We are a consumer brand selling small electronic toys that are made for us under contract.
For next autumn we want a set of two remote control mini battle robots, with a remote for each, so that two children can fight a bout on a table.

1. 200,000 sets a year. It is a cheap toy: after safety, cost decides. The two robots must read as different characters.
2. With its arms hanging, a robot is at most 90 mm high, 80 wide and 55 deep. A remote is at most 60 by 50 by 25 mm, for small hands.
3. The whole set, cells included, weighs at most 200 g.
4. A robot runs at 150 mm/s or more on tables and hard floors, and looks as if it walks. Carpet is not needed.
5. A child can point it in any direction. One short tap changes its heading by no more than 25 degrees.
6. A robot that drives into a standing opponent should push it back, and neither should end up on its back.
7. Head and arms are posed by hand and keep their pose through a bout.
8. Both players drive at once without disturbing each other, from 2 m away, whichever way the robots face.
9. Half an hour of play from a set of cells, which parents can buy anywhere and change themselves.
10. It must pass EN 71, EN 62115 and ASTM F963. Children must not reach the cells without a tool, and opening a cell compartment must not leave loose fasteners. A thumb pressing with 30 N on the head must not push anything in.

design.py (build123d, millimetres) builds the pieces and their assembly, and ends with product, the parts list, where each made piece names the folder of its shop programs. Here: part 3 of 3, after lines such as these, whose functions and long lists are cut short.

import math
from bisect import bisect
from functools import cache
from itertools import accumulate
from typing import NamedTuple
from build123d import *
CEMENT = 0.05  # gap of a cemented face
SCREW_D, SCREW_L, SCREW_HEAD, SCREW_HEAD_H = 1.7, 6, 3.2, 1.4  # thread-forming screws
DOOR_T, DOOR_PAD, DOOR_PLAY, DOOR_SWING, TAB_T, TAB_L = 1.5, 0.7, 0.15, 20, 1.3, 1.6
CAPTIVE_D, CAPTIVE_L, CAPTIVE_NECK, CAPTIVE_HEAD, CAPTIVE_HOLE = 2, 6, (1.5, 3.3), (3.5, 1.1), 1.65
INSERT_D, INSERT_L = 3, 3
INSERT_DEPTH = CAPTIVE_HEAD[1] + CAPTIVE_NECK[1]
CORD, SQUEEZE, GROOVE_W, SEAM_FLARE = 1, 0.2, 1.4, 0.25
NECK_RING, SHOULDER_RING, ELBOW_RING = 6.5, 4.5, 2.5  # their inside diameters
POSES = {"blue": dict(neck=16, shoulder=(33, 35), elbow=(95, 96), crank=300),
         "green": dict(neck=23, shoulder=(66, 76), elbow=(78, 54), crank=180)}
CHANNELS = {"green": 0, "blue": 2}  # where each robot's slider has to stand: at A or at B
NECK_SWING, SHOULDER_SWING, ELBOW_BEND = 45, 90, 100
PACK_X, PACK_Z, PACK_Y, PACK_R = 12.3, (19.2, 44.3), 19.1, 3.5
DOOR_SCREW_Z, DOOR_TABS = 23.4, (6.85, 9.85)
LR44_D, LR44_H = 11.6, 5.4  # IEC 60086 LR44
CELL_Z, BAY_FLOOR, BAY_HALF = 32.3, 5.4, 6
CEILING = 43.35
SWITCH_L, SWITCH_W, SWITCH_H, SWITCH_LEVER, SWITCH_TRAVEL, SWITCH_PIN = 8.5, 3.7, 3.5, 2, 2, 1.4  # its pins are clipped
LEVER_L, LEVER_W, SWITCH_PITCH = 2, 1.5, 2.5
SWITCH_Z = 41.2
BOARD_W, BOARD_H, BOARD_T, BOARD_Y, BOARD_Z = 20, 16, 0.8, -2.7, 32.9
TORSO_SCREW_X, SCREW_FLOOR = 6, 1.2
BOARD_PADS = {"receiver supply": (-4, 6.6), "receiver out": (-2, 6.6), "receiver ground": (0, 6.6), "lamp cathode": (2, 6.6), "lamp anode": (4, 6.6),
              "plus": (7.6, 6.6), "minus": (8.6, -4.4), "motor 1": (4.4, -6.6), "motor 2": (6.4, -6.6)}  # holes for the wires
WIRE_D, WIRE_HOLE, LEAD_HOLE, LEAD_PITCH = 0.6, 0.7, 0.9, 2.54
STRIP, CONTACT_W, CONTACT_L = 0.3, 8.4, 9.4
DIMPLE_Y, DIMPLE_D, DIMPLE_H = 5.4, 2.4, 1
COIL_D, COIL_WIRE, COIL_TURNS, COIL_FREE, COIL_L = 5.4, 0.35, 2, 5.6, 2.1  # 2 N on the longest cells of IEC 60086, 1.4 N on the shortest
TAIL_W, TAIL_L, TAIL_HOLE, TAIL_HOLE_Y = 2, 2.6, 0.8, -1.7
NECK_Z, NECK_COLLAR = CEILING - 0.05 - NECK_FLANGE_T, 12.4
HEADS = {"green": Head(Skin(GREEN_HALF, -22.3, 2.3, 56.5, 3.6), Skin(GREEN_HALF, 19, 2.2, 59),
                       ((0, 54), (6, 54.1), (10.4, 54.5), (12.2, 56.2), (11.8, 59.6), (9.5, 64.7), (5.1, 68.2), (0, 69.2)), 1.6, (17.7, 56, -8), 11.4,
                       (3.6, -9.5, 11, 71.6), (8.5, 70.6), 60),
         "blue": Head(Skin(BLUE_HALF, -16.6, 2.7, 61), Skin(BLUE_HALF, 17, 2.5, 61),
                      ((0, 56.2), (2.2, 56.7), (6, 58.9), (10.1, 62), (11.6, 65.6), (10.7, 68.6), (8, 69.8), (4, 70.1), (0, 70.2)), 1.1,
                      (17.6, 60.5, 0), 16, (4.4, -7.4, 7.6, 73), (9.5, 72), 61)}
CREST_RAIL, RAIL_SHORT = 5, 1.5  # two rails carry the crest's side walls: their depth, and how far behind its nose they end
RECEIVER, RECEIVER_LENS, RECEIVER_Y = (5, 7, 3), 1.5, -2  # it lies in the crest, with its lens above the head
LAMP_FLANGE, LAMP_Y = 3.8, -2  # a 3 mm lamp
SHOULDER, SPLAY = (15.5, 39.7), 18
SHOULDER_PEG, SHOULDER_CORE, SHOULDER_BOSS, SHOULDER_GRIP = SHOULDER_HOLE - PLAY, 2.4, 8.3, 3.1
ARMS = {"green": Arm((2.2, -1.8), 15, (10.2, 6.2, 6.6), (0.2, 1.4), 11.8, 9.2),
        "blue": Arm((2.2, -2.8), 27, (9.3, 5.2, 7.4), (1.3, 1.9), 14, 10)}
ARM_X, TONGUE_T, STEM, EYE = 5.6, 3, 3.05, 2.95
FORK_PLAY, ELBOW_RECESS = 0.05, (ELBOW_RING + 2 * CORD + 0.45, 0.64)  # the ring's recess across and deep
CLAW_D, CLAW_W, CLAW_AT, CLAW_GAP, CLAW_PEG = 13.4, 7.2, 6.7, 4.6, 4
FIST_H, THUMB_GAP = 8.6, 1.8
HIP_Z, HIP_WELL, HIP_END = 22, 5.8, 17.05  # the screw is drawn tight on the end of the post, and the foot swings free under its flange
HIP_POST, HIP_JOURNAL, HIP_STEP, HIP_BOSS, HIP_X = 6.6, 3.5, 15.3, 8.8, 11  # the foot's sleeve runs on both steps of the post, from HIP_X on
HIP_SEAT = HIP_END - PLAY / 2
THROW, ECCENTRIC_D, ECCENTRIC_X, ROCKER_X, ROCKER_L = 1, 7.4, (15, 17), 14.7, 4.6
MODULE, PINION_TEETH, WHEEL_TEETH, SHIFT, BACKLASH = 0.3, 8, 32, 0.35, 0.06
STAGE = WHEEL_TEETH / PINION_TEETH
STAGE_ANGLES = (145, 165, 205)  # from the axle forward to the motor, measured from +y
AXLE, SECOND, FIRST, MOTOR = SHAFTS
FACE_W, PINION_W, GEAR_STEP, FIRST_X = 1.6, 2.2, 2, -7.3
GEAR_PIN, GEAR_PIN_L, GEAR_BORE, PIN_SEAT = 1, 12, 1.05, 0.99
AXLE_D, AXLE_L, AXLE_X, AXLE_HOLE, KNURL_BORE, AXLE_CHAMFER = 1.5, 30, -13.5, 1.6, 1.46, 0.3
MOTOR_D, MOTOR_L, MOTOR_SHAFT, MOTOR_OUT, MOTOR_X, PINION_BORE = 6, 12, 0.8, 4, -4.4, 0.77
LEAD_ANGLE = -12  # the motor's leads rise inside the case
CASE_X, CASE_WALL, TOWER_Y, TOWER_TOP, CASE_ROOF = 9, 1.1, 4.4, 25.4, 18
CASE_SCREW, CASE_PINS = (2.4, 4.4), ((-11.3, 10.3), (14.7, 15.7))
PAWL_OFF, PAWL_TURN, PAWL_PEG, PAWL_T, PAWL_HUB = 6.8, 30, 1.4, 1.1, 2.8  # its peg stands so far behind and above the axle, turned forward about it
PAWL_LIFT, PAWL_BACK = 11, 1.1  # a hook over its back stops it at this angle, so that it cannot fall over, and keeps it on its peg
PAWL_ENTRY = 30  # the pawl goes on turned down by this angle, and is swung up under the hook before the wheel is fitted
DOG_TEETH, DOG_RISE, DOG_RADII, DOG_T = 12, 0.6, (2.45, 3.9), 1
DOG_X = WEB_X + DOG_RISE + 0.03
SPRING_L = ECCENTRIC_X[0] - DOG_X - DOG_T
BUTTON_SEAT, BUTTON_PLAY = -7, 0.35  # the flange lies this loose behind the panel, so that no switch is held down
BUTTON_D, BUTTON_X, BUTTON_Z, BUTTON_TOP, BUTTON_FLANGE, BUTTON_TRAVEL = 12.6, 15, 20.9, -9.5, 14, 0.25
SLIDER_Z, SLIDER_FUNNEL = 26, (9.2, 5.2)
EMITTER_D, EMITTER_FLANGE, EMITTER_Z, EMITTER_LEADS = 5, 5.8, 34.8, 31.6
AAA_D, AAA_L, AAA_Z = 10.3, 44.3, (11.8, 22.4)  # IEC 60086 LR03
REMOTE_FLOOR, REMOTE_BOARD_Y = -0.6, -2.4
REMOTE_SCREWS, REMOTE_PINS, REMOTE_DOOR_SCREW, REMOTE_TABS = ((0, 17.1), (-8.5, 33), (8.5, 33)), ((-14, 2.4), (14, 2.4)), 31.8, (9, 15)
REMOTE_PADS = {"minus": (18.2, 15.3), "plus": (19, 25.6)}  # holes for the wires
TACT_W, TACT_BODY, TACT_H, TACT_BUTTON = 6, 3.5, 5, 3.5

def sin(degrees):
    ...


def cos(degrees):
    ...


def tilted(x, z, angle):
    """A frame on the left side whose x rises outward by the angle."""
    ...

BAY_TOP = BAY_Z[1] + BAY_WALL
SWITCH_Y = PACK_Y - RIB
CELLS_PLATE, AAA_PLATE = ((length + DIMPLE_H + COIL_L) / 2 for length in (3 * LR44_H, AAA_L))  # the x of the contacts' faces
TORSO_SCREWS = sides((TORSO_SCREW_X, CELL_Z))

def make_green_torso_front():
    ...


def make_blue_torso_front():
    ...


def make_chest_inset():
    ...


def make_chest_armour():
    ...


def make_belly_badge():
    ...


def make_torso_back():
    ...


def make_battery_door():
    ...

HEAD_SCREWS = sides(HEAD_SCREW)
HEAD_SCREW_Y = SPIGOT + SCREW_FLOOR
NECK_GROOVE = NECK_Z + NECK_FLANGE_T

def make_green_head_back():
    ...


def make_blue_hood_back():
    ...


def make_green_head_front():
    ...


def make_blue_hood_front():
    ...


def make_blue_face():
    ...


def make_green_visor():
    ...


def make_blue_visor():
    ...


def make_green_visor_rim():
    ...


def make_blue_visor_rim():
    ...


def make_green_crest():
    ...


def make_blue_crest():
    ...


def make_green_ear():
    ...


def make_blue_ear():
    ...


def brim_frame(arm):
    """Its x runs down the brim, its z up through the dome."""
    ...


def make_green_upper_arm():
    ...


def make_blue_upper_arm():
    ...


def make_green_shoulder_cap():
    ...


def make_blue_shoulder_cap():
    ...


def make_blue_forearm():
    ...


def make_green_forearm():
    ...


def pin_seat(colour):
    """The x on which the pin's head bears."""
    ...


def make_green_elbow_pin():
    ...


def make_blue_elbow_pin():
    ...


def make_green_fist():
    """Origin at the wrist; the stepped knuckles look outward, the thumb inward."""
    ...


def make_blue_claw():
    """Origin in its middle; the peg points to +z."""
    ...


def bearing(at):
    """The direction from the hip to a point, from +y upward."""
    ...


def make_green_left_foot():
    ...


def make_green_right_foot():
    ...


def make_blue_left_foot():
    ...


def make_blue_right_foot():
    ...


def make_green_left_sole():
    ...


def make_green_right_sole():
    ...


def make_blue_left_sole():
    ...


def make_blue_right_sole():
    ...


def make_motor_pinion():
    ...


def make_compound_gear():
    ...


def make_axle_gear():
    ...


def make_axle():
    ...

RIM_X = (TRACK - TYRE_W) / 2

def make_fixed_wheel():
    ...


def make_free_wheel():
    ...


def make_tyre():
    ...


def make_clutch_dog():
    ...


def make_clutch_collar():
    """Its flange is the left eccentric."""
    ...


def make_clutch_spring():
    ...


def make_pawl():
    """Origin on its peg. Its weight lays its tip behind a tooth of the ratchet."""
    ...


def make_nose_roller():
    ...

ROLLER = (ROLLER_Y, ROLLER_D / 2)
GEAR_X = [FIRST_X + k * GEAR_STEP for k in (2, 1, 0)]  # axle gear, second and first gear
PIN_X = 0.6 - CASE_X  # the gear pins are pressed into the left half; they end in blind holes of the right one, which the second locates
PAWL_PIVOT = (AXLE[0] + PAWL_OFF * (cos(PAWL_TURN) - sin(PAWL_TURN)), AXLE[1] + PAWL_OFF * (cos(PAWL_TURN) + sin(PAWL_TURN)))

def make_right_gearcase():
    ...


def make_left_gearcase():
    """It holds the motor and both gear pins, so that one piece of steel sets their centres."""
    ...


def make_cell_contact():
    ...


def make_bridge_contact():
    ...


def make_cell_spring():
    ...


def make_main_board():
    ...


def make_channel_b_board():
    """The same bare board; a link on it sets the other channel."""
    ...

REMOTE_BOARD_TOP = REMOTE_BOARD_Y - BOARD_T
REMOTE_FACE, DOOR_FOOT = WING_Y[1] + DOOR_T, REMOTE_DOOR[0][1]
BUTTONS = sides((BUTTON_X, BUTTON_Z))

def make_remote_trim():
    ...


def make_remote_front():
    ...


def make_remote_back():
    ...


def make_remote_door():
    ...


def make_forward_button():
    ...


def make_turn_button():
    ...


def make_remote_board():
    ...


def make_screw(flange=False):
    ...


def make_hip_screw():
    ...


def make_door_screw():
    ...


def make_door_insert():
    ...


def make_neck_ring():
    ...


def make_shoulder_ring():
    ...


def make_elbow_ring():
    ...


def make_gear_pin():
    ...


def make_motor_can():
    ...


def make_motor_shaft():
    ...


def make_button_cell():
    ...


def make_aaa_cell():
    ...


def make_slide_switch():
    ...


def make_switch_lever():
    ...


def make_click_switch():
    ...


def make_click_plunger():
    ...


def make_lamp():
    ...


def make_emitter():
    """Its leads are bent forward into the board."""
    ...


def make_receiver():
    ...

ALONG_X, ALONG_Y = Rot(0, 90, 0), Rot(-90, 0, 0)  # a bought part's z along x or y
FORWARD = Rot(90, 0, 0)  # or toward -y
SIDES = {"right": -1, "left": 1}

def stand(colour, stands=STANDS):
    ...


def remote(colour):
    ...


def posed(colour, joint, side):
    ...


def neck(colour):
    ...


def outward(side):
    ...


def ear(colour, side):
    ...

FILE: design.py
def shoulder(colour, side):
    return stand(colour) * tilted(side * SHOULDER[0], SHOULDER[1], side * SPLAY) * Rot(-posed(colour, "shoulder", side), 0, 0)


def cap_seat(colour, side):
    return shoulder(colour, side) * outward(side) * brim_frame(ARMS[colour])


def elbow(colour, side):
    return shoulder(colour, side) * Pos(side * ARM_X, 0, -ARMS[colour].length) * Rot(-posed(colour, "elbow", side), 0, 0)


def wrist(colour, side):
    return elbow(colour, side) * Pos(0, 0, -ARMS[colour].wrist) * outward(side)


def elbow_pin(colour, side):
    return elbow(colour, side) * outward(side) * Pos(pin_seat(colour), 0, 0)


def crank(turn, side):
    """The y and z of an eccentric's centre."""
    return AXLE[0] + side * THROW * cos(turn), AXLE[1] + side * THROW * sin(turn)

def hip(colour, side):
    return stand(colour) * Pos(0, 0, HIP_Z) * Rot(bearing(crank(POSES[colour]["crank"], side)) - bearing(AXLE), 0, 0) * Pos(0, 0, -HIP_Z)


def shaft(colour, at, x=0, turn=0):
    return stand(colour) * Pos(x, *at) * Rot(turn, 0, 0)


def cranked(colour):
    return shaft(colour, AXLE, turn=POSES[colour]["crank"])


def meshing():
    """The turn of second gear, first gear and pinion that puts a tooth gap opposite each tooth of the wheel below."""
    turns = [0]
    for angle in STAGE_ANGLES:
        turns.append((angle + 180 + STAGE * (angle - turns[-1]) + 180 / PINION_TEETH) % (360 / PINION_TEETH))
    return turns[1:]


def contact_at(plate, floor, z, side):
    return Location(Plane((side * (plate + STRIP), floor, z), x_dir=(0, 0, side), z_dir=(-side, 0, 0)))


def screwed(places, y):
    return [Pos(x, y, z) * ALONG_Y for x, z in places]


def screws_of(colour):
    """One in the gearcase, two in the head, two in the torso and three in the remote."""
    return [shaft(colour, CASE_SCREW, SCREW_FLOOR) * ALONG_X, *(neck(colour) * at for at in screwed(HEAD_SCREWS, HEAD_SCREW_Y)),
            *(stand(colour) * at for at in screwed(TORSO_SCREWS, BOARD_Y + SCREW_FLOOR)),
            *(remote(colour) * at for at in screwed(REMOTE_SCREWS, REMOTE_FLOOR))]


def door_screws_of(colour, depth=CAPTIVE_HEAD[1]):
    return [stand(colour) * Pos(0, PACK_Y - depth, DOOR_SCREW_Z) * ALONG_Y, remote(colour) * Pos(0, REMOTE_FACE - depth, REMOTE_DOOR_SCREW) * ALONG_Y]


def switches_of(colour):
    """The robot's power switch and the remote's channel slider."""
    return [stand(colour) * Pos(0, SWITCH_Y - SWITCH_H, SWITCH_Z) * ALONG_Y, remote(colour) * Pos(0, REMOTE_BOARD_TOP, SLIDER_Z) * FORWARD]


def contacts_of(colour):
    """The robot's plus and minus, then the remote's minus and plus."""
    return [*(stand(colour) * contact_at(CELLS_PLATE, BAY_FLOOR, CELL_Z, side) for side in (-1, 1)),
            *(remote(colour) * contact_at(AAA_PLATE, REMOTE_FLOOR, z, 1) for z in AAA_Z)]


def coils_of(colour):
    """On the robot's and the remote's minus contact, and on the bridge's upper dimple."""
    plates = [*contacts_of(colour)[1:3], remote(colour) * contact_at(AAA_PLATE, REMOTE_FLOOR, AAA_Z[1], -1)]
    return [plate * Pos(0, DIMPLE_Y, STRIP) for plate in plates]


if __name__ == "__main__":
    COLOURS, BOTH = ("blue", "green"), (-1, 1)
    second_turn, first_turn, pinion_turn = meshing()
    torso_back, door, right_case, left_case = make_torso_back(), make_battery_door(), make_right_gearcase(), make_left_gearcase()
    trim, front, back, remote_door = make_remote_trim(), make_remote_front(), make_remote_back(), make_remote_door()
    forward_button, turn_button = make_forward_button(), make_turn_button()

    def copies(piece, places):
        return [place * piece for place in places]

    def each(piece, place):
        return copies(piece, [place(colour) for colour in COLOURS])

    def keys(colour, y):
        return [remote(colour) * Pos(x, y, z) * FORWARD for x, z in BUTTONS]

    assembly = Compound(children=[
        stand("blue") * torso_back,  # Blue torso back-1
        stand("blue") * make_blue_torso_front(),  # Blue torso front-1
        stand("blue") * make_chest_armour(),  # Chest armour-1
        stand("blue") * make_belly_badge(),  # Belly badge-1
        stand("blue") * door,  # Blue battery door-1
        neck("blue") * make_blue_hood_back(),  # Blue hood back-1
        neck("blue") * make_blue_hood_front(),  # Blue hood front-1
        neck("blue") * make_blue_face(),  # Blue face-1
        neck("blue") * make_blue_visor(),  # Blue visor-1
        neck("blue") * make_blue_visor_rim(),  # Blue visor rim-1
        neck("blue") * make_blue_crest(),  # Blue crest-1
        *copies(make_blue_ear(), [ear("blue", s) for s in BOTH]),  # Blue ear
        *copies(make_blue_upper_arm(), [shoulder("blue", s) * outward(s) for s in BOTH]),  # Blue upper arm
        *copies(make_blue_shoulder_cap(), [cap_seat("blue", s) for s in BOTH]),  # Blue shoulder cap
        *copies(make_blue_forearm(), [elbow("blue", s) for s in BOTH]),  # Blue forearm
        *copies(make_blue_elbow_pin(), [elbow_pin("blue", s) for s in BOTH]),  # Blue elbow pin
        *copies(make_blue_claw(), [wrist("blue", s) * Pos(0, 0, -CLAW_AT) for s in BOTH]),  # Blue claw
        hip("blue", -1) * make_blue_right_foot(),  # Blue right foot-1
        hip("blue", 1) * make_blue_left_foot(),  # Blue left foot-1
        hip("blue", -1) * make_blue_right_sole(),  # Blue right sole-1
        hip("blue", 1) * make_blue_left_sole(),  # Blue left sole-1
        stand("blue") * right_case,  # Blue right gearcase-1
        stand("blue") * left_case,  # Blue left gearcase-1
        stand("green") * torso_back,  # Green torso back-1
        stand("green") * make_green_torso_front(),  # Green torso front-1
        stand("green") * make_chest_inset(),  # Chest inset-1
        stand("green") * door,  # Green battery door-1
        neck("green") * make_green_head_back(),  # Green head back-1
        neck("green") * make_green_head_front(),  # Green head front-1
        neck("green") * make_green_visor(),  # Green visor-1
        neck("green") * make_green_visor_rim(),  # Green visor rim-1
        neck("green") * make_green_crest(),  # Green crest-1
        *copies(make_green_ear(), [ear("green", s) for s in BOTH]),  # Green ear
        *copies(make_green_upper_arm(), [shoulder("green", s) * outward(s) for s in BOTH]),  # Green upper arm
        *copies(make_green_shoulder_cap(), [cap_seat("green", s) for s in BOTH]),  # Green shoulder cap
        *copies(make_green_forearm(), [elbow("green", s) for s in BOTH]),  # Green forearm
        *copies(make_green_elbow_pin(), [elbow_pin("green", s) for s in BOTH]),  # Green elbow pin
        *copies(make_green_fist(), [wrist("green", s) for s in BOTH]),  # Green fist
        hip("green", -1) * make_green_right_foot(),  # Green right foot-1
        hip("green", 1) * make_green_left_foot(),  # Green left foot-1
        hip("green", -1) * make_green_right_sole(),  # Green right sole-1
        hip("green", 1) * make_green_left_sole(),  # Green left sole-1
        stand("green") * right_case,  # Green right gearcase-1
        stand("green") * left_case,  # Green left gearcase-1
        *each(make_motor_can(), lambda c: shaft(c, MOTOR, MOTOR_X) * Rot(0, -90, 0)),  # Motor can
        *each(make_motor_shaft(), lambda c: shaft(c, MOTOR, MOTOR_X) * Rot(0, -90, 0)),  # Motor shaft
        *each(make_motor_pinion(), lambda c: shaft(c, MOTOR, FIRST_X - 0.3, pinion_turn)),  # Motor pinion
        *copies(make_compound_gear(), [shaft(c, *at) for c in COLOURS for at in ((FIRST, GEAR_X[2], first_turn), (SECOND, GEAR_X[1], second_turn))]),  # Compound gear
        *copies(make_gear_pin(), [shaft(c, at, PIN_X) * ALONG_X for c in COLOURS for at in (FIRST, SECOND)]),  # Gear pin
        *each(make_axle(), lambda c: shaft(c, AXLE, AXLE_X) * ALONG_X),  # Axle
        *each(make_axle_gear(), lambda c: shaft(c, AXLE, GEAR_X[0])),  # Axle gear
        *each(make_fixed_wheel(), lambda c: cranked(c) * outward(-1)),  # Fixed wheel
        *each(make_free_wheel(), lambda c: shaft(c, AXLE)),  # Free wheel
        *copies(make_tyre(), [shaft(c, AXLE) * outward(s) for c in COLOURS for s in BOTH]),  # Tyre
        *each(make_clutch_dog(), cranked),  # Clutch dog
        *each(make_clutch_spring(), lambda c: shaft(c, AXLE, DOG_X + DOG_T) * ALONG_X),  # Clutch spring
        *each(make_clutch_collar(), cranked),  # Clutch collar
        *each(make_pawl(), lambda c: shaft(c, PAWL_PIVOT, CASE_X + 0.2, PAWL_TURN)),  # Pawl
        *each(make_nose_roller(), lambda c: shaft(c, ROLLER)),  # Nose roller
        stand("blue") * Pos(0, BOARD_Y, BOARD_Z) * FORWARD * make_channel_b_board(),  # Channel B board-1
        stand("green") * Pos(0, BOARD_Y, BOARD_Z) * FORWARD * make_main_board(),  # Main board-1
        *each(make_receiver(), lambda c: neck(c) * Pos(0, RECEIVER_Y, HEADS[c].crest[3] + CEMENT)),  # Infrared receiver
        *each(make_lamp(), lambda c: neck(c) * Pos(0, LAMP_Y + 1, HEADS[c].lamp) * FORWARD),  # Visor lamp
        *copies(make_button_cell(), [shaft(c, (BAY_FLOOR + LR44_D / 2 + 0.1, CELL_Z), k * LR44_H + DIMPLE_H - CELLS_PLATE) * ALONG_X for c in COLOURS for k in range(3)]),  # Button cell
        *copies(make_cell_contact(), [at for c in COLOURS for at in contacts_of(c)]),  # Cell contact
        *copies(make_cell_spring(), [at for c in COLOURS for at in coils_of(c)]),  # Cell spring
        *copies(make_slide_switch(), [at for c in COLOURS for at in switches_of(c)]),  # Slide switch
        *copies(make_switch_lever(), [at for c in COLOURS for at in switches_of(c)]),  # Switch lever
        *copies(make_screw(), [at for c in COLOURS for at in screws_of(c)]),  # Screw
        *copies(make_door_screw(), [at for c in COLOURS for at in door_screws_of(c)]),  # Door screw
        *copies(make_door_insert(), [at for c in COLOURS for at in door_screws_of(c, INSERT_DEPTH)]),  # Door insert
        *each(make_neck_ring(), lambda c: neck(c) * Pos(0, 0, NECK_GROOVE + GROOVE_W / 2)),  # Neck ring
        *copies(make_shoulder_ring(), [shoulder(c, s) * Pos(s * (GROOVE_W / 2 - SHOULDER_GRIP), 0, 0) * ALONG_X for c in COLOURS for s in BOTH]),  # Shoulder ring
        *copies(make_elbow_ring(), [elbow(c, s) * Pos(s * (TONGUE_T + FORK_PLAY - ELBOW_RECESS[1]) / 2, 0, 0) * ALONG_X for c in COLOURS for s in BOTH]),  # Elbow ring
        *copies(make_hip_screw(), [stand(c) * outward(s) * Pos(HIP_END, 0, HIP_Z) * ALONG_X for c in COLOURS for s in BOTH]),  # Hip screw
        remote("blue") * back,  # Blue remote back-1
        remote("blue") * trim,  # White remote trim-1
        remote("blue") * front,  # Blue remote front-1
        remote("blue") * remote_door,  # Blue remote door-1
        keys("blue", BUTTON_TOP)[0] * turn_button,  # White turn button-1
        keys("blue", BUTTON_TOP)[1] * forward_button,  # White forward button-1
        remote("green") * back,  # White remote back-1
        remote("green") * trim,  # Green remote trim-1
        remote("green") * front,  # White remote front-1
        remote("green") * remote_door,  # White remote door-1
        keys("green", BUTTON_TOP)[0] * turn_button,  # Green turn button-1
        keys("green", BUTTON_TOP)[1] * forward_button,  # Green forward button-1
        *each(make_remote_board(), lambda c: remote(c) * Pos(0, REMOTE_BOARD_Y, 0) * FORWARD),  # Remote board
        remote("blue") * Pos(0, 0, EMITTER_Z) * make_emitter(),  # Blue emitter-1
        remote("green") * Pos(0, 0, EMITTER_Z) * make_emitter(),  # Clear emitter-1
        *copies(make_click_switch(), [at for c in COLOURS for at in keys(c, REMOTE_BOARD_TOP)]),  # Click switch
        *copies(make_click_plunger(), [at for c in COLOURS for at in keys(c, REMOTE_BOARD_TOP)]),  # Click plunger
        *each(make_bridge_contact(), lambda c: remote(c) * contact_at(AAA_PLATE, REMOTE_FLOOR, sum(AAA_Z) / 2, -1)),  # Bridge contact
        *copies(make_aaa_cell(), [remote(c) * Pos(0, REMOTE_FLOOR + AAA_D / 2 + 0.05, z) * outward(s) * Pos(AAA_PLATE - DIMPLE_H - AAA_L, 0, 0) * ALONG_X for c in COLOURS for z, s in zip(AAA_Z, BOTH)]),  # AAA cell
    ])

    BLUE, GREEN, WHITE, GREY = "#1470e0 plastic", "#5cd61c plastic", "#f2f1ec plastic", "#c9c9d8 plastic"

    def made(folder, finish, material="ABS", **more):
        return {"folder": folder, "material": material, "finish": finish, **more}

    def unit(name, material, finish, grams, **more):
        return {"bought": name, "material": material, "finish": finish, "grams": grams, **more}

    def point(frame, *at):
        return [round(v, 3) for v in (frame * Pos(*at)).position]

    def way(frame, *along):
        return [round(v, 5) for v in (frame * Pos(*along)).position - frame.position]

    ACETAL = "acetal (POM)"
    MOTOR_NAME = "coreless motor 6 x 12, shaft 0.8, 4.5 V, 60 mA, 15000 rpm"
    SLIDE_NAME = "slide switch SS12D00G2, 0.5 A 50 V, pins clipped"
    CLICK_NAME = "tact switch TS-1102S, 5 high, 1.6 N, 12 V 50 mA"
    pieces = {
        **{f"{c.title()} {name}": made(name.replace(" ", "_"), finish) for c, finish in zip(COLOURS, (BLUE, GREEN))
           for name in ("torso back", "battery door")},
        **{name: made(name.lower().replace(" ", "_"), finish) for finish, names in (
            (BLUE, ("Chest armour", "Belly badge", "Chest inset", "Blue hood back", "Blue hood front", "Blue visor rim", "Blue upper arm",
                    "Blue forearm", "Blue right sole", "Blue left sole")),
            (GREEN, ("Green torso front", "Green visor rim", "Green ear", "Green upper arm", "Green shoulder cap", "Green forearm",
                     "Green right sole", "Green left sole")),
            (WHITE, ("Blue face", "Blue ear", "Blue shoulder cap", "Blue claw", "Blue right foot", "Blue left foot", "Green head back",
                     "Green head front", "Green fist", "Green right foot", "Green left foot")),
            (GREY, ("Blue torso front",))) for name in names},
        # Visors and crests are tinted: the lamp shines through the one, and infrared passes the other.
        **{f"{c.title()} {name}": made(f"{c}_{name}", finish, "PC") for c in COLOURS
           for name, finish in (("visor", "#16104f plastic"), ("crest", "#b3101a plastic"))},
        **{f"{c} remote {name}": made(f"remote_{name}", finish) for c, finish in (("Blue", BLUE), ("White", WHITE))
           for name in ("back", "front", "door")},
        **{f"{c} {name}": made(name.replace(" ", "_"), finish) for c, finish in (("Green", GREEN), ("White", WHITE))
           for name in ("remote trim", "turn button", "forward button")},
        **{name: made(name.lower().replace(" ", "_"), WHITE, ACETAL)
           for name in ("Motor pinion", "Axle gear", "Fixed wheel", "Free wheel", "Clutch dog", "Clutch collar", "Pawl")},
        **{f"{c} {side} gearcase": made(f"{side}_gearcase", finish) for c, finish in (("Blue", "dark grey plastic"), ("Green", GREEN))
           for side in SIDES},
        "Blue elbow pin": made("blue_elbow_pin", BLUE, ACETAL),
        "Green elbow pin": made("green_elbow_pin", GREEN, ACETAL),
        "Compound gear": made("compound_gear", WHITE, "PA6"),
        "Nose roller": made("nose_roller", "dark grey plastic", ACETAL),
        "Tyre": made("tyre", "black rubber", "TPE"),
        "Axle": made("axle", "nickel", "cold-heading steel C10C"),
        "Clutch spring": made("clutch_spring", "stainless steel", "stainless steel 304"),
        "Cell contact": made("cell_contact", "nickel", "steel DC01"),
        "Bridge contact": made("bridge_contact", "nickel", "steel DC01"),
        "Cell spring": made("cell_spring", "nickel", "spring steel"),
        "Main board": made("main_board", "green", "FR4"),
        "Channel B board": made("channel_b_board", "blue", "FR4"),
        "Remote board": made("remote_board", "green", "FR4"),
        "Screw": {"bought": f"TAPPING {SCREW_D}x{SCREW_L}"},
        "Hip screw": unit("thread-forming screw 1.7 x 6 with washer head", "steel", "nickel", 0.2,
                          threads=[{"male": True, "d": SCREW_D, "pitch": -0.64, "from": [0, 0, 0], "to": [0, 0, -SCREW_L]}]),
        "Door screw": unit("captive screw M2 x 6, pan head, necked shank", "steel", "nickel", 0.18,
                           threads=[{"male": True, "d": CAPTIVE_D, "pitch": 0.4, "from": [0, 0, -CAPTIVE_NECK[1]], "to": [0, 0, -CAPTIVE_L]}]),
        "Door insert": {"bought": f"INSERT M{CAPTIVE_D}x{INSERT_L}"},
        # 50 Shore A, fitted dry: they hold about 25 mN m at the neck, 14 at a shoulder and 5 at an elbow.
        **{f"{name} ring": {"bought": f"ORING {ring}x{CORD}", "material": "silicone", "finish": "white rubber"}
           for name, ring in (("Neck", NECK_RING), ("Shoulder", SHOULDER_RING), ("Elbow", ELBOW_RING))},
        "Gear pin": {"bought": f"ISO2338 {GEAR_PIN}x{GEAR_PIN_L}"},
        "Motor can": unit(MOTOR_NAME, "steel, nickel plated", "nickel", 1.33),
        "Motor shaft": unit(MOTOR_NAME, "stainless steel", "steel", 0.07),
        "Slide switch": unit(SLIDE_NAME, "zinc steel", "zinc steel", 0.24),
        "Switch lever": unit(SLIDE_NAME, "pom", "black plastic", 0.04),
        "Click switch": unit(CLICK_NAME, "pa6", "black plastic", 0.22),
        "Click plunger": unit(CLICK_NAME, "pom", "grey plastic", 0.03),
        "Button cell": unit("alkaline button cell LR44, 1.5 V, 0.11 Ah", "steel", "nickel", 1.95),
        "AAA cell": {"bought": "CELL AAA", "grams": 11.5},
        "Visor lamp": {"bought": "LED 3", "finish": "clear"},
        "Blue emitter": unit("infrared LED 5 mm, 940 nm, pulsed, 0.02 W", "epoxy", "#1a1c8c plastic", 0.3),
        "Clear emitter": unit("infrared LED 5 mm, 940 nm, pulsed, 0.02 W", "epoxy", "clear", 0.3),
        "Infrared receiver": unit("infrared receiver 38 kHz, 4.5 V, 0.4 mA", "epoxy", "black plastic", 0.3),
    }

    BASE = "torsos and remote cases"
    bodies, joins, joints, stops, loops, couples, followers, springs, drives, cables, order, beside = {BASE: []}, *([] for _ in range(11))

    def joint(name, kind, on, members, frame, at, axis, **more):
        bodies[name] = members
        joints.append({"name": name, "type": kind, "on": on, "moves": name, "at": point(frame, *at), "axis": way(frame, *axis), **more})

    def ends(name, span, low, high):
        stops.extend({"joint": name, "at": at, "between": between} for at, between in zip(span, (low, high)))

    def put(names, frame, along, travel=30, **more):
        return {"put": names.split(", "), "from": way(frame, *along), "travel": travel, **more}

    def swing(name, frame, face, edge, away):
        """A door turns about the outer edge over its tabs, and is then drawn from under the frame."""
        return {"put": [name], "turn": {"at": point(frame, 0, face, edge), "axis": way(frame, -away, 0, 0), "angle": DOOR_SWING},
                "path": [way(frame, 0, 0.45, 1.2 * away), way(frame, 0, 20, 0)]}

    def wire(finish, *points):
        cables.append({"d": WIRE_D, "finish": f"{finish} rubber",
                       "through": [[body, point(frame, *at), way(frame, *Vector(along).normalized())] for body, frame, at, along in points]})

    X, Y, Z, LESS_X, LESS_Y, LESS_Z = (1, 0, 0), (0, 1, 0), (0, 0, 1), (-1, 0, 0), (0, -1, 0), (0, 0, -1)

    for n, c in enumerate(COLOURS, 1):
        C, at, top, box, pose = c.title(), stand(c), neck(c), remote(c), POSES[c]

        def nth(name, k, count=2):
            return f"{name}-{(n - 1) * count + k}"

        def group(name, *steps):
            order.append({"group": f"{c} {name}", "steps": [{"put": step.split(", ")} if isinstance(step, str) else step for step in steps]})

        torso_b, torso_f, case_r, case_l = f"{C} torso back-1", f"{C} torso front-1", f"{C} right gearcase-1", f"{C} left gearcase-1"
        axle, dog, free, pawl, collar = (f"{name}-{n}" for name in ("Axle", "Clutch dog", "Free wheel", "Pawl", "Clutch collar"))
        board = "Channel B board-1" if CHANNELS[c] else "Main board-1"
        first, second, gear_pins = nth("Compound gear", 1), nth("Compound gear", 2), [nth("Gear pin", k) for k in (1, 2)]

        # Drive
        on_axle = [axle, f"Axle gear-{n}", f"Fixed wheel-{n}", nth("Tyre", 1), collar, f"Clutch spring-{n}"]
        joint(f"{c} axle", "hinge", BASE, on_axle, at, (0, *AXLE), X)
        joint(f"{c} second gear", "hinge", BASE, [second], at, (GEAR_X[1] + FACE_W, *SECOND), X)
        joint(f"{c} first gear", "hinge", BASE, [first], at, (GEAR_X[2] + FACE_W, *FIRST), X)
        joint(f"{c} motor", "hinge", BASE, [f"Motor shaft-{n}", f"Motor pinion-{n}"], at, (MOTOR_X, *MOTOR), X)
        # The free wheel turns only forward on the axle: the dog locks it the other way, and the pawl holds it while the axle backs.
        joint(f"{c} free wheel", "hinge", f"{c} axle", [free, nth("Tyre", 2)], at, (RIM_X, *AXLE), X)
        joint(f"{c} clutch", "slide", f"{c} axle", [dog], at, (DOG_X, *AXLE), X, range=[0, DOG_RISE])
        joint(f"{c} pawl", "hinge", BASE, [pawl], at, (CASE_X + 0.7, *PAWL_PIVOT), LESS_X, range=[0, PAWL_LIFT])
        stops.append({"joint": f"{c} pawl", "at": PAWL_LIFT, "between": [pawl, case_l]})
        joint(f"{c} roller", "hinge", BASE, [f"Nose roller-{n}"], at, (0, *ROLLER), X)
        couples += [{"follows": f"{c} second gear", "drive": f"{c} axle", "ratio": -STAGE, "between": [second, f"Axle gear-{n}"]},
                    {"follows": f"{c} first gear", "drive": f"{c} second gear", "ratio": -STAGE, "between": [first, second]},
                    {"follows": f"{c} motor", "drive": f"{c} first gear", "ratio": -STAGE, "between": [f"Motor pinion-{n}", first]}]
        followers += [{"joint": f"{c} clutch", "between": [dog, free], "toward": -1}, {"joint": f"{c} pawl", "between": [pawl, free], "toward": -1}]
        springs.append({"copy": f"Clutch spring-{n}", "from": [f"{c} clutch", point(at, DOG_X + DOG_T, *AXLE)],
                        "to": [f"{c} axle", point(at, DOG_X + DOG_T + SPRING_L, *AXLE)]})
        # 0.05 mN m at 15,000 rpm through 64 to 1 at 70%
        drives.append({"joint": f"{c} axle", "by": [f"Motor can-{n}", f"Motor shaft-{n}"], "rated": 0.002, "peak": 0.005, "speed": 1410})
        joins += [[name, axle, "press"] for name in (f"Axle gear-{n}", f"Fixed wheel-{n}", collar)]
        joins += [[nth("Tyre", 1), f"Fixed wheel-{n}", "press"], [nth("Tyre", 2), free, "press"], [f"Motor pinion-{n}", f"Motor shaft-{n}", "press"],
                  *([name, case_l, "press"] for name in (f"Motor can-{n}", *gear_pins))]
        group("axle", axle, put(f"Axle gear-{n}", at, LESS_X))
        for name, wheel, k, along in (("fixed wheel", f"Fixed wheel-{n}", 1, LESS_X), ("free wheel", free, 2, X)):
            group(name, wheel, put(nth("Tyre", k), at, along))
        inside = [f"Motor can-{n}, Motor shaft-{n}", f"Motor pinion-{n}", ", ".join(gear_pins), f"@{c} axle", second, first, f"Nose roller-{n}", case_r]
        outside = [f"@{c} free wheel", dog, f"Clutch spring-{n}", collar]
        group("drive", case_l, *(put(name, at, LESS_X, 40) for name in inside), put(nth("Screw", 1, 8), at, X),
              put(f"@{c} fixed wheel", at, LESS_X),
              {"put": [pawl], "turn": {"at": point(at, CASE_X, *PAWL_PIVOT), "axis": way(at, *X), "angle": PAWL_ENTRY}, "path": [way(at, 30, 0, 0)]},
              *(put(name, at, X) for name in outside))

        # Head
        head_b, face = ("Blue hood back-1", "Blue face-1") if c == "blue" else ("Green head back-1", "Green head front-1")
        hood = ["Blue hood front-1"] * (c == "blue")
        crest, lens_, rim, lamp, receiver = f"{C} crest-1", f"{C} visor-1", f"{C} visor rim-1", f"Visor lamp-{n}", f"Infrared receiver-{n}"
        ears, head_screws = [f"{C} ear-1", f"{C} ear-2"], [nth("Screw", k, 8) for k in (2, 3)]
        span = [-NECK_SWING - pose["neck"], NECK_SWING - pose["neck"]]
        joint(f"{c} neck", "hinge", BASE, [head_b, face, *hood, crest, lens_, rim, lamp, receiver, *ears, *head_screws, f"Neck ring-{n}"], at,
              (0, 0, CEILING + 0.8), Z, range=span, holds_by=[f"Neck ring-{n}", torso_f])
        ends(f"{c} neck", span, [head_b, torso_b], [head_b, torso_b])
        joins += [[a, b, "glue"] for a, b in ((lamp, head_b), (receiver, crest), (lens_, face), (rim, face), (ears[0], head_b), (ears[1], head_b))]
        group("crest", crest, put(receiver, top, LESS_Z))
        group("head", head_b, *(put(name, top, LESS_Y) for name in [lamp, f"@{c} crest", *hood, face, lens_, rim]),
              put(", ".join(head_screws), top, Y), *(put(name, ear(c, s), X) for name, s in zip(ears, BOTH)),
              {"put": [f"Neck ring-{n}"], "in_place": "opened"})

        # Arms and feet
        for k, (word, s) in enumerate(SIDES.items(), 1):
            upper, cap, forearm, elbow_peg = (f"{C} {name}-{k}" for name in ("upper arm", "shoulder cap", "forearm", "elbow pin"))
            hand = f"Blue claw-{k}" if c == "blue" else f"Green fist-{k}"
            shoulder_ring, elbow_ring = nth("Shoulder ring", k), nth("Elbow ring", k)
            raised, bent = (posed(c, name, s) for name in ("shoulder", "elbow"))
            name = f"{c} {word}"
            span = [-SHOULDER_SWING - raised, SHOULDER_SWING - raised]
            joint(f"{name} shoulder", "hinge", BASE, [upper, cap, shoulder_ring, elbow_ring], shoulder(c, s), (-s * SHOULDER_GRIP / 2, 0, 0), LESS_X,
                  range=span, holds_by=[shoulder_ring, torso_f], after={f"{name} elbow": 10 - bent})
            ends(f"{name} shoulder", span, [upper, torso_b], [upper, torso_f])
            span = [-bent, ELBOW_BEND - bent]
            joint(f"{name} elbow", "hinge", f"{name} shoulder", [forearm, hand, elbow_peg], elbow(c, s), (0, 0, 0), LESS_X, range=span,
                  holds_by=[elbow_ring, forearm], after={f"{name} shoulder": 20 - raised})
            ends(f"{name} elbow", span, [forearm, upper], [forearm, upper])
            shell, sole, (y, z) = f"{C} {word} foot-1", f"{C} {word} sole-1", crank(pose["crank"], s)
            joint(f"{name} hip", "hinge", BASE, [shell, sole], at, (s * (HIP_X + HIP_SEAT) / 2, 0, HIP_Z), LESS_X)
            loops.append({"between": [f"{name} hip", f"{c} axle"], "type": "slot", "at": point(at, s * sum(ECCENTRIC_X) / 2, y, z), "axis": way(at, *X),
                          "along": way(at, *Vector(0, y, z - HIP_Z).normalized())})
            joins += [[cap, upper, "glue"], [elbow_peg, forearm, "snap"], [hand, forearm, "glue"], [sole, shell, "glue"]]
            group(f"{word} arm", upper, put(cap, cap_seat(c, s), X), {"put": [shoulder_ring], "in_place": "opened"},
                  put(elbow_ring, elbow(c, s), (s, 0, 0)), put(forearm, elbow(c, s), LESS_Z), put(elbow_peg, elbow(c, s), (s, 0, 0)),
                  put(hand, elbow(c, s), LESS_Z))
            group(f"{word} foot", shell, put(sole, hip(c, s), LESS_Z if c == "green" else (s, 0, 0)))

        # Torso
        trims = ["Chest armour-1", "Belly badge-1"] if c == "blue" else ["Chest inset-1"]
        switch, lever, door_copy = nth("Slide switch", 1), nth("Switch lever", 1), f"{C} battery door-1"
        contacts, cells = [nth("Cell contact", k, 4) for k in (1, 2, 3, 4)], [nth("Button cell", k, 3) for k in (1, 2, 3)]
        joint(f"{c} power", "slide", BASE, [lever], switches_of(c)[0], (0, 0, SWITCH_H), X, range=[0, SWITCH_TRAVEL])
        joins += [*([name, torso_f, "glue"] for name in trims), [switch, torso_b, "snap"], [nth("Door insert", 1), torso_b, "press"]]
        joins += [[name, torso_b, "press"] for name in contacts[:2]]  # here and in the remote it is their barbs that hold the contacts
        coils, inserts = [nth("Cell spring", k, 3) for k in (1, 2, 3)], [nth("Door insert", k) for k in (1, 2)]
        sprung = [*contacts[1:3], f"Bridge contact-{n}"]
        for k, (coil, plate, seat) in enumerate(zip(coils, sprung, coils_of(c)), 1):
            joins.append([coil, plate, "solder"])
            springs.append({"copy": coil, "from": [BASE, point(seat, 0, 0, 0)], "to": [BASE, point(seat, 0, 0, COIL_L)]})
            group(f"sprung contact {k}", plate, put(coil, seat, Z))
        feet = []
        for k, (word, s) in enumerate(SIDES.items(), 1):  # each foot passes under its arm
            feet += [{"put": [f"@{c} {word} foot"], "path": [way(at, *move) for move in ((4.6 * s, 0, 0), (0, 0, -1.4), (1.7 * s, 0, 0), (0, 0, -3), (25 * s, 0, 0))]},
                     put(nth("Hip screw", k), at, (s, 0, 0))]
        group("robot", torso_b, put(f"{switch}, {lever}", at, LESS_Y), *(put(name, at, Y) for name in (inserts[0], contacts[0], f"@{c} sprung contact 1")),
              *(put(f"@{c} {name}", at, LESS_Y, 60) for name in ("drive", "head", "right arm", "left arm")), put(board, at, LESS_Y),
              put(torso_f, at, LESS_Y, 50), *(put(name, at, LESS_Y) for name in trims), put(", ".join(nth("Screw", k, 8) for k in (4, 5)), at, Y),
              *feet, *(put(name, at, Y) for name in cells),
              swing(door_copy, at, PACK_Y, BAY_TOP, -1), put(nth("Door screw", 1), at, Y))

        # Remote
        case, accent = ("Blue", "White") if c == "blue" else ("White", "Green")
        rear, panel, lid, frame_copy = f"{case} remote back-1", f"{case} remote front-1", f"{case} remote door-1", f"{accent} remote trim-1"
        card, emitter, slider, bridge = f"Remote board-{n}", ("Blue" if c == "blue" else "Clear") + " emitter-1", nth("Slide switch", 2), f"Bridge contact-{n}"
        caps = [f"{accent} {name} button-1" for name in ("turn", "forward")]
        joint(f"{c} channel", "slide", BASE, [nth("Switch lever", 2)], switches_of(c)[1], (0, 0, SWITCH_H), X, range=[0, SWITCH_TRAVEL])
        for k, (name, key) in enumerate(zip(("turn", "forward"), keys(c, REMOTE_BOARD_TOP)), 1):
            joint(f"{c} {name} click", "slide", BASE, [nth("Click plunger", k)], key, (0, 0, TACT_BODY), LESS_Z, range=[0, BUTTON_TRAVEL])
            joint(f"{c} {name} button", "slide", BASE, [caps[k - 1]], key, (0, 0, TACT_H), LESS_Z, range=[-BUTTON_PLAY, BUTTON_TRAVEL])
            stops.append({"joint": f"{c} {name} button", "at": -BUTTON_PLAY, "between": [caps[k - 1], panel]})
            followers.append({"joint": f"{c} {name} click", "between": [nth("Click plunger", k), caps[k - 1]], "toward": -1})
        joins += [*([name, card, "solder"] for name in (emitter, slider, nth("Click switch", 1), nth("Click switch", 2))),
                  *([name, rear, "press"] for name in (*contacts[2:], bridge, inserts[1]))]
        group("remote board", card, *(put(f"{nth('Click switch', k)}, {nth('Click plunger', k)}", box, LESS_Y) for k in (1, 2)),
              put(f"{slider}, {nth('Switch lever', 2)}", box, LESS_Y), put(emitter, box, Y))
        group("remote back", rear, *(put(name, box, Y) for name in (inserts[1], contacts[3], f"@{c} sprung contact 2", f"@{c} sprung contact 3")))
        group("remote", panel, put(frame_copy, box, Y), put(", ".join(caps), box, Y), put(f"@{c} remote board", box, Y), put(f"@{c} remote back", box, Y),
              put(", ".join(nth("Screw", k, 8) for k in (6, 7, 8)), box, Y), put(f"{nth('AAA cell', 1)}, {nth('AAA cell', 2)}", box, Y),
              swing(lid, box, REMOTE_FACE, DOOR_FOOT, 1), put(nth("Door screw", 2), box, Y))
        beside += [panel] + [case_l] * (c == "green")

        # Wires. Each has a loop, so that it is soldered with the board beside the open case, and folded in afterward
        def pad_end(name):
            return BASE, at, (BOARD_PADS[name][0], BOARD_Y, BOARD_Z + BOARD_PADS[name][1]), LESS_Y

        def down_the_neck(name, x, y):
            lane = BOARD_PADS[name][0] * 0.55
            return [(BASE, at, (x, y, NECK_Z + 0.5), LESS_Z), (BASE, at, (lane, 2.6, CELL_Z), LESS_Z), (BASE, at, (lane, 1, CELL_Z - 2.6), LESS_Y),
                    (BASE, at, (lane, -0.8, CELL_Z + 1), Z), pad_end(name)]

        def under_the_wells(name, start, y, z):
            return [(BASE, at, (start, y, z), LESS_X), (BASE, at, (-6, y, z), LESS_X), (BASE, at, (-7.4, y - 1.4, z), LESS_Y),
                    (BASE, at, (-6, y - 2.8, z), X), (BASE, at, (BOARD_PADS[name][0] - 2.4, y - 2.8, z), X), pad_end(name)]

        head, legs, lamp_z = f"{c} neck", HEADS[c].crest[3] + 1, HEADS[c].lamp
        for name, finish, x, past, lane in (("receiver out", "yellow", -2, (-3.2, -4.3), (-0.9, 0.7)), ("receiver ground", "black", 0, (-2.2, -4.3), (0, 0)),
                                            ("receiver supply", "red", 2, (2.4, -6.4), (-1, -0.7))):
            wire(finish, (head, top, (x, RECEIVER_Y - 2.3, legs), LESS_Z), (head, top, (x, RECEIVER_Y - 2.3, legs - CREST_RAIL), LESS_Z),
                 (head, top, (*past, lamp_z), LESS_Z), (head, top, (lane[0], lane[1] - 0.8, 49), LESS_Z), *down_the_neck(name, *lane))
        for name, finish, s, lane in (("lamp cathode", "blue", -1, (0.7, 0.6)), ("lamp anode", "white", 1, (1.6, 0.3))):
            wire(finish, (head, top, (1.1 * s, LAMP_Y + 5, lamp_z), Y), (head, top, (0.4 * s, 5.2, lamp_z - 2.8), LESS_Z),
                 (head, top, (lane[0], 1.2, 49), LESS_Z), *down_the_neck(name, *lane))
        out = Vector(0, -sin(LEAD_ANGLE), cos(LEAD_ANGLE))
        for name, finish, s in (("motor 1", "red", -1), ("motor 2", "blue", 1)):
            start, over = Vector(MOTOR_X + MOTOR_L - 0.4, *MOTOR) + Vector(0, out.Z, -out.Y) * 0.4 * s, TOWER_TOP + 1.4 + 0.35 * s
            wire(finish, (BASE, at, tuple(start - out), X), (BASE, at, tuple(start + out + Vector(1.3, 0, 0)), tuple(out)),
                 (BASE, at, tuple(start + out * 4.4 + Vector(1.3, 0, 0)), tuple(out)), (BASE, at, tuple(start + out * 5.8 - Vector(0.4, 0, 0)), (-1, 0.2, 0.2)),
                 (BASE, at, (0.6, 0.4 * s, HIP_Z), Z), (BASE, at, (0.6, 0.4 * s, TOWER_TOP), Z), *under_the_wells(name, -1.6, 1.8, over))
        tail, pins = CELLS_PLATE + STRIP / 2, SWITCH_Y - SWITCH_H - SWITCH_PIN
        wire("black", (BASE, at, (tail, BAY_FLOOR - TAIL_L, CELL_Z), LESS_Y), (BASE, at, (tail + 0.2, 1.6, CELL_Z - 2), LESS_Z),
             *under_the_wells("minus", tail - 2, 2, CELL_Z - 3.9))
        wire("red", (BASE, at, (-tail, BAY_FLOOR - TAIL_L, CELL_Z), LESS_Y), (BASE, at, (-8.6, 0.2, 35.6), (0.4, 0, 1)),
             (BASE, at, (-3.8, 3.6, 40.6), (0.3, 1, 0)), (BASE, at, (0, pins, SWITCH_Z), Y))
        wire("red", (BASE, at, (SWITCH_PITCH, pins, SWITCH_Z), LESS_Y), (BASE, at, (3.8, 4.6, 40.6), (0.2, -1, 0)), (BASE, at, (4, 2.8, 38), LESS_Z),
             (BASE, at, (6, 2.8, 36), X), (BASE, at, (8.4, 1.2, 36), LESS_Y), (BASE, at, (6, -0.4, 36), LESS_X), (BASE, at, (4.8, -0.4, 37.4), Z), pad_end("plus"))
        for (name, (x, z)), finish, cell_z, y, low in zip(REMOTE_PADS.items(), ("black", "red"), AAA_Z, (-3, -3.9), (7.4, 8.6)):
            wire(finish, (BASE, box, (AAA_PLATE + STRIP / 2, REMOTE_FLOOR - TAIL_L + 0.3, cell_z), (-1, -0.2, -0.4)), (BASE, box, (21.4, y, low + 2.6), (-0.4, 0, -1)),
                 (BASE, box, (17, y, low), LESS_X), (BASE, box, (6, y, low), LESS_X), (BASE, box, (4.6, y, low + 1.4), Z), (BASE, box, (6, y, low + 2.8), X),
                 (BASE, box, (16, y - 0.6, low + 2.8), X), (BASE, box, (x + 1.6, -4.5, z - 1.6), (-0.2, 0, 1)), (BASE, box, (x, REMOTE_BOARD_TOP, z), (-0.3, 1, 0)))

    order += [{"put": ["@blue robot"]}, *(put(f"@{name}", Pos(), Z, 100) for name in ("green robot", "blue remote", "green remote"))]

    def act(seconds, **moves):
        return {"move": {f"{c} {name.replace('_', ' ')}": to for c in COLOURS for name, to in moves.items()}, "seconds": seconds}

    def punch(side, other, turn):
        angles = {f"{side} shoulder": 80, f"{side} elbow": 10, f"{other} shoulder": 30, f"{other} elbow": 80}
        move = {f"{c} {name}": to - posed(c, name.split()[1], SIDES[name.split()[0]]) for c in COLOURS for name, to in angles.items()}
        return {"move": {**move, **{f"{c} neck": turn - POSES[c]["neck"] for c in COLOURS}}, "seconds": 0.8}

    guard = {f"{side}_{name}": 0 for side in SIDES for name in ("shoulder", "elbow")}
    show = [act(0.3, power=SWITCH_TRAVEL), {"move": {f"{c} channel": to for c, to in CHANNELS.items()}, "seconds": 0.2}, {"light": True, "seconds": 0.3}, act(0.2, forward_button=BUTTON_TRAVEL),
            {**act(1.4, axle=720), "steady": True},
            act(0.2, forward_button=0), punch("right", "left", -15), punch("left", "right", 30), act(0.6, neck=0, **guard),
            act(0.2, turn_button=BUTTON_TRAVEL), {**act(1, axle=360, free_wheel=360), "steady": True}, act(0.2, turn_button=0)]

    product = {
        "name": "Infrared mini battle robots, toy set of two with remotes",
        "yearly": 200000,
        "pieces": pieces,
        "bodies": bodies,
        "joins": joins,
        "joints": joints,
        "stops": stops,
        "loops": loops,
        "couples": couples,
        "followers": followers,
        "springs": springs,
        "drives": drives,
        # Robot, 4.5 V and 0.2 A at most from three LR44 cells: plus contact, red wire, slide switch, red wire, main board; minus contact, black wire.
        #   Motor (60 mA, 150 mA stalled): the board's bridge, red and blue wire; the switch cuts its supply.
        #     Forward it starts softly, and runs on 0.2 s after the last packet. In a turn the bridge is pulsed at half duty (205 degrees of heading
        #     a second) and brakes 60 ms after the last packet, so that one packet turns the robot by 12 degrees.
        #   Channel: the green robot's board listens on A, and the blue robot's, with its link fitted, on B. Each player sets his slider to suit.
        #   Receiver (0.4 mA): filtered supply, the controller's input and ground; red, yellow and black wire through the neck.
        #     Seen on its lens with the legs down, they are out, ground and supply from the left, as on the TSOP382 family.
        #   Visor lamp (3 mA): the board's resistor; white and blue wire through the neck.
        # Remote, 3 V and 0.1 A at most from two AAA cells in series: red and black wire to its board, which carries a resettable fuse,
        #   a diode against reversed cells, the switches, the indicator and the emitter (60 mA in pulses).
        "cables": cables,
        "order": order,
        "beside": beside,
        # Each robot runs by itself on two tyres and its roller, and backs round its left wheel to turn.
        "rolls": {"along": way(stand("blue"), *LESS_Y), "wheels": [["blue axle", "Tyre-1"], ["blue roller", "Nose roller-1"]],
                  "driven_by": "blue axle"},
        "tools": [{"on": f"{name}-{k}", "at": point(wrist(c, s), 0, 0, -reach), "payload_kg": 0.005}
                  for c, name, reach in (("blue", "Blue claw", CLAW_AT + CLAW_D / 2), ("green", "Green fist", FIST_H))
                  for k, s in enumerate(BOTH, 1)],
        "show": show,
        # Volts, watts and hours are one robot's; the remotes run on 3 V
        "spec": {"grams": 176, "volts": 4.5, "watts": 0.25, "run_hours": 0.5},
    }
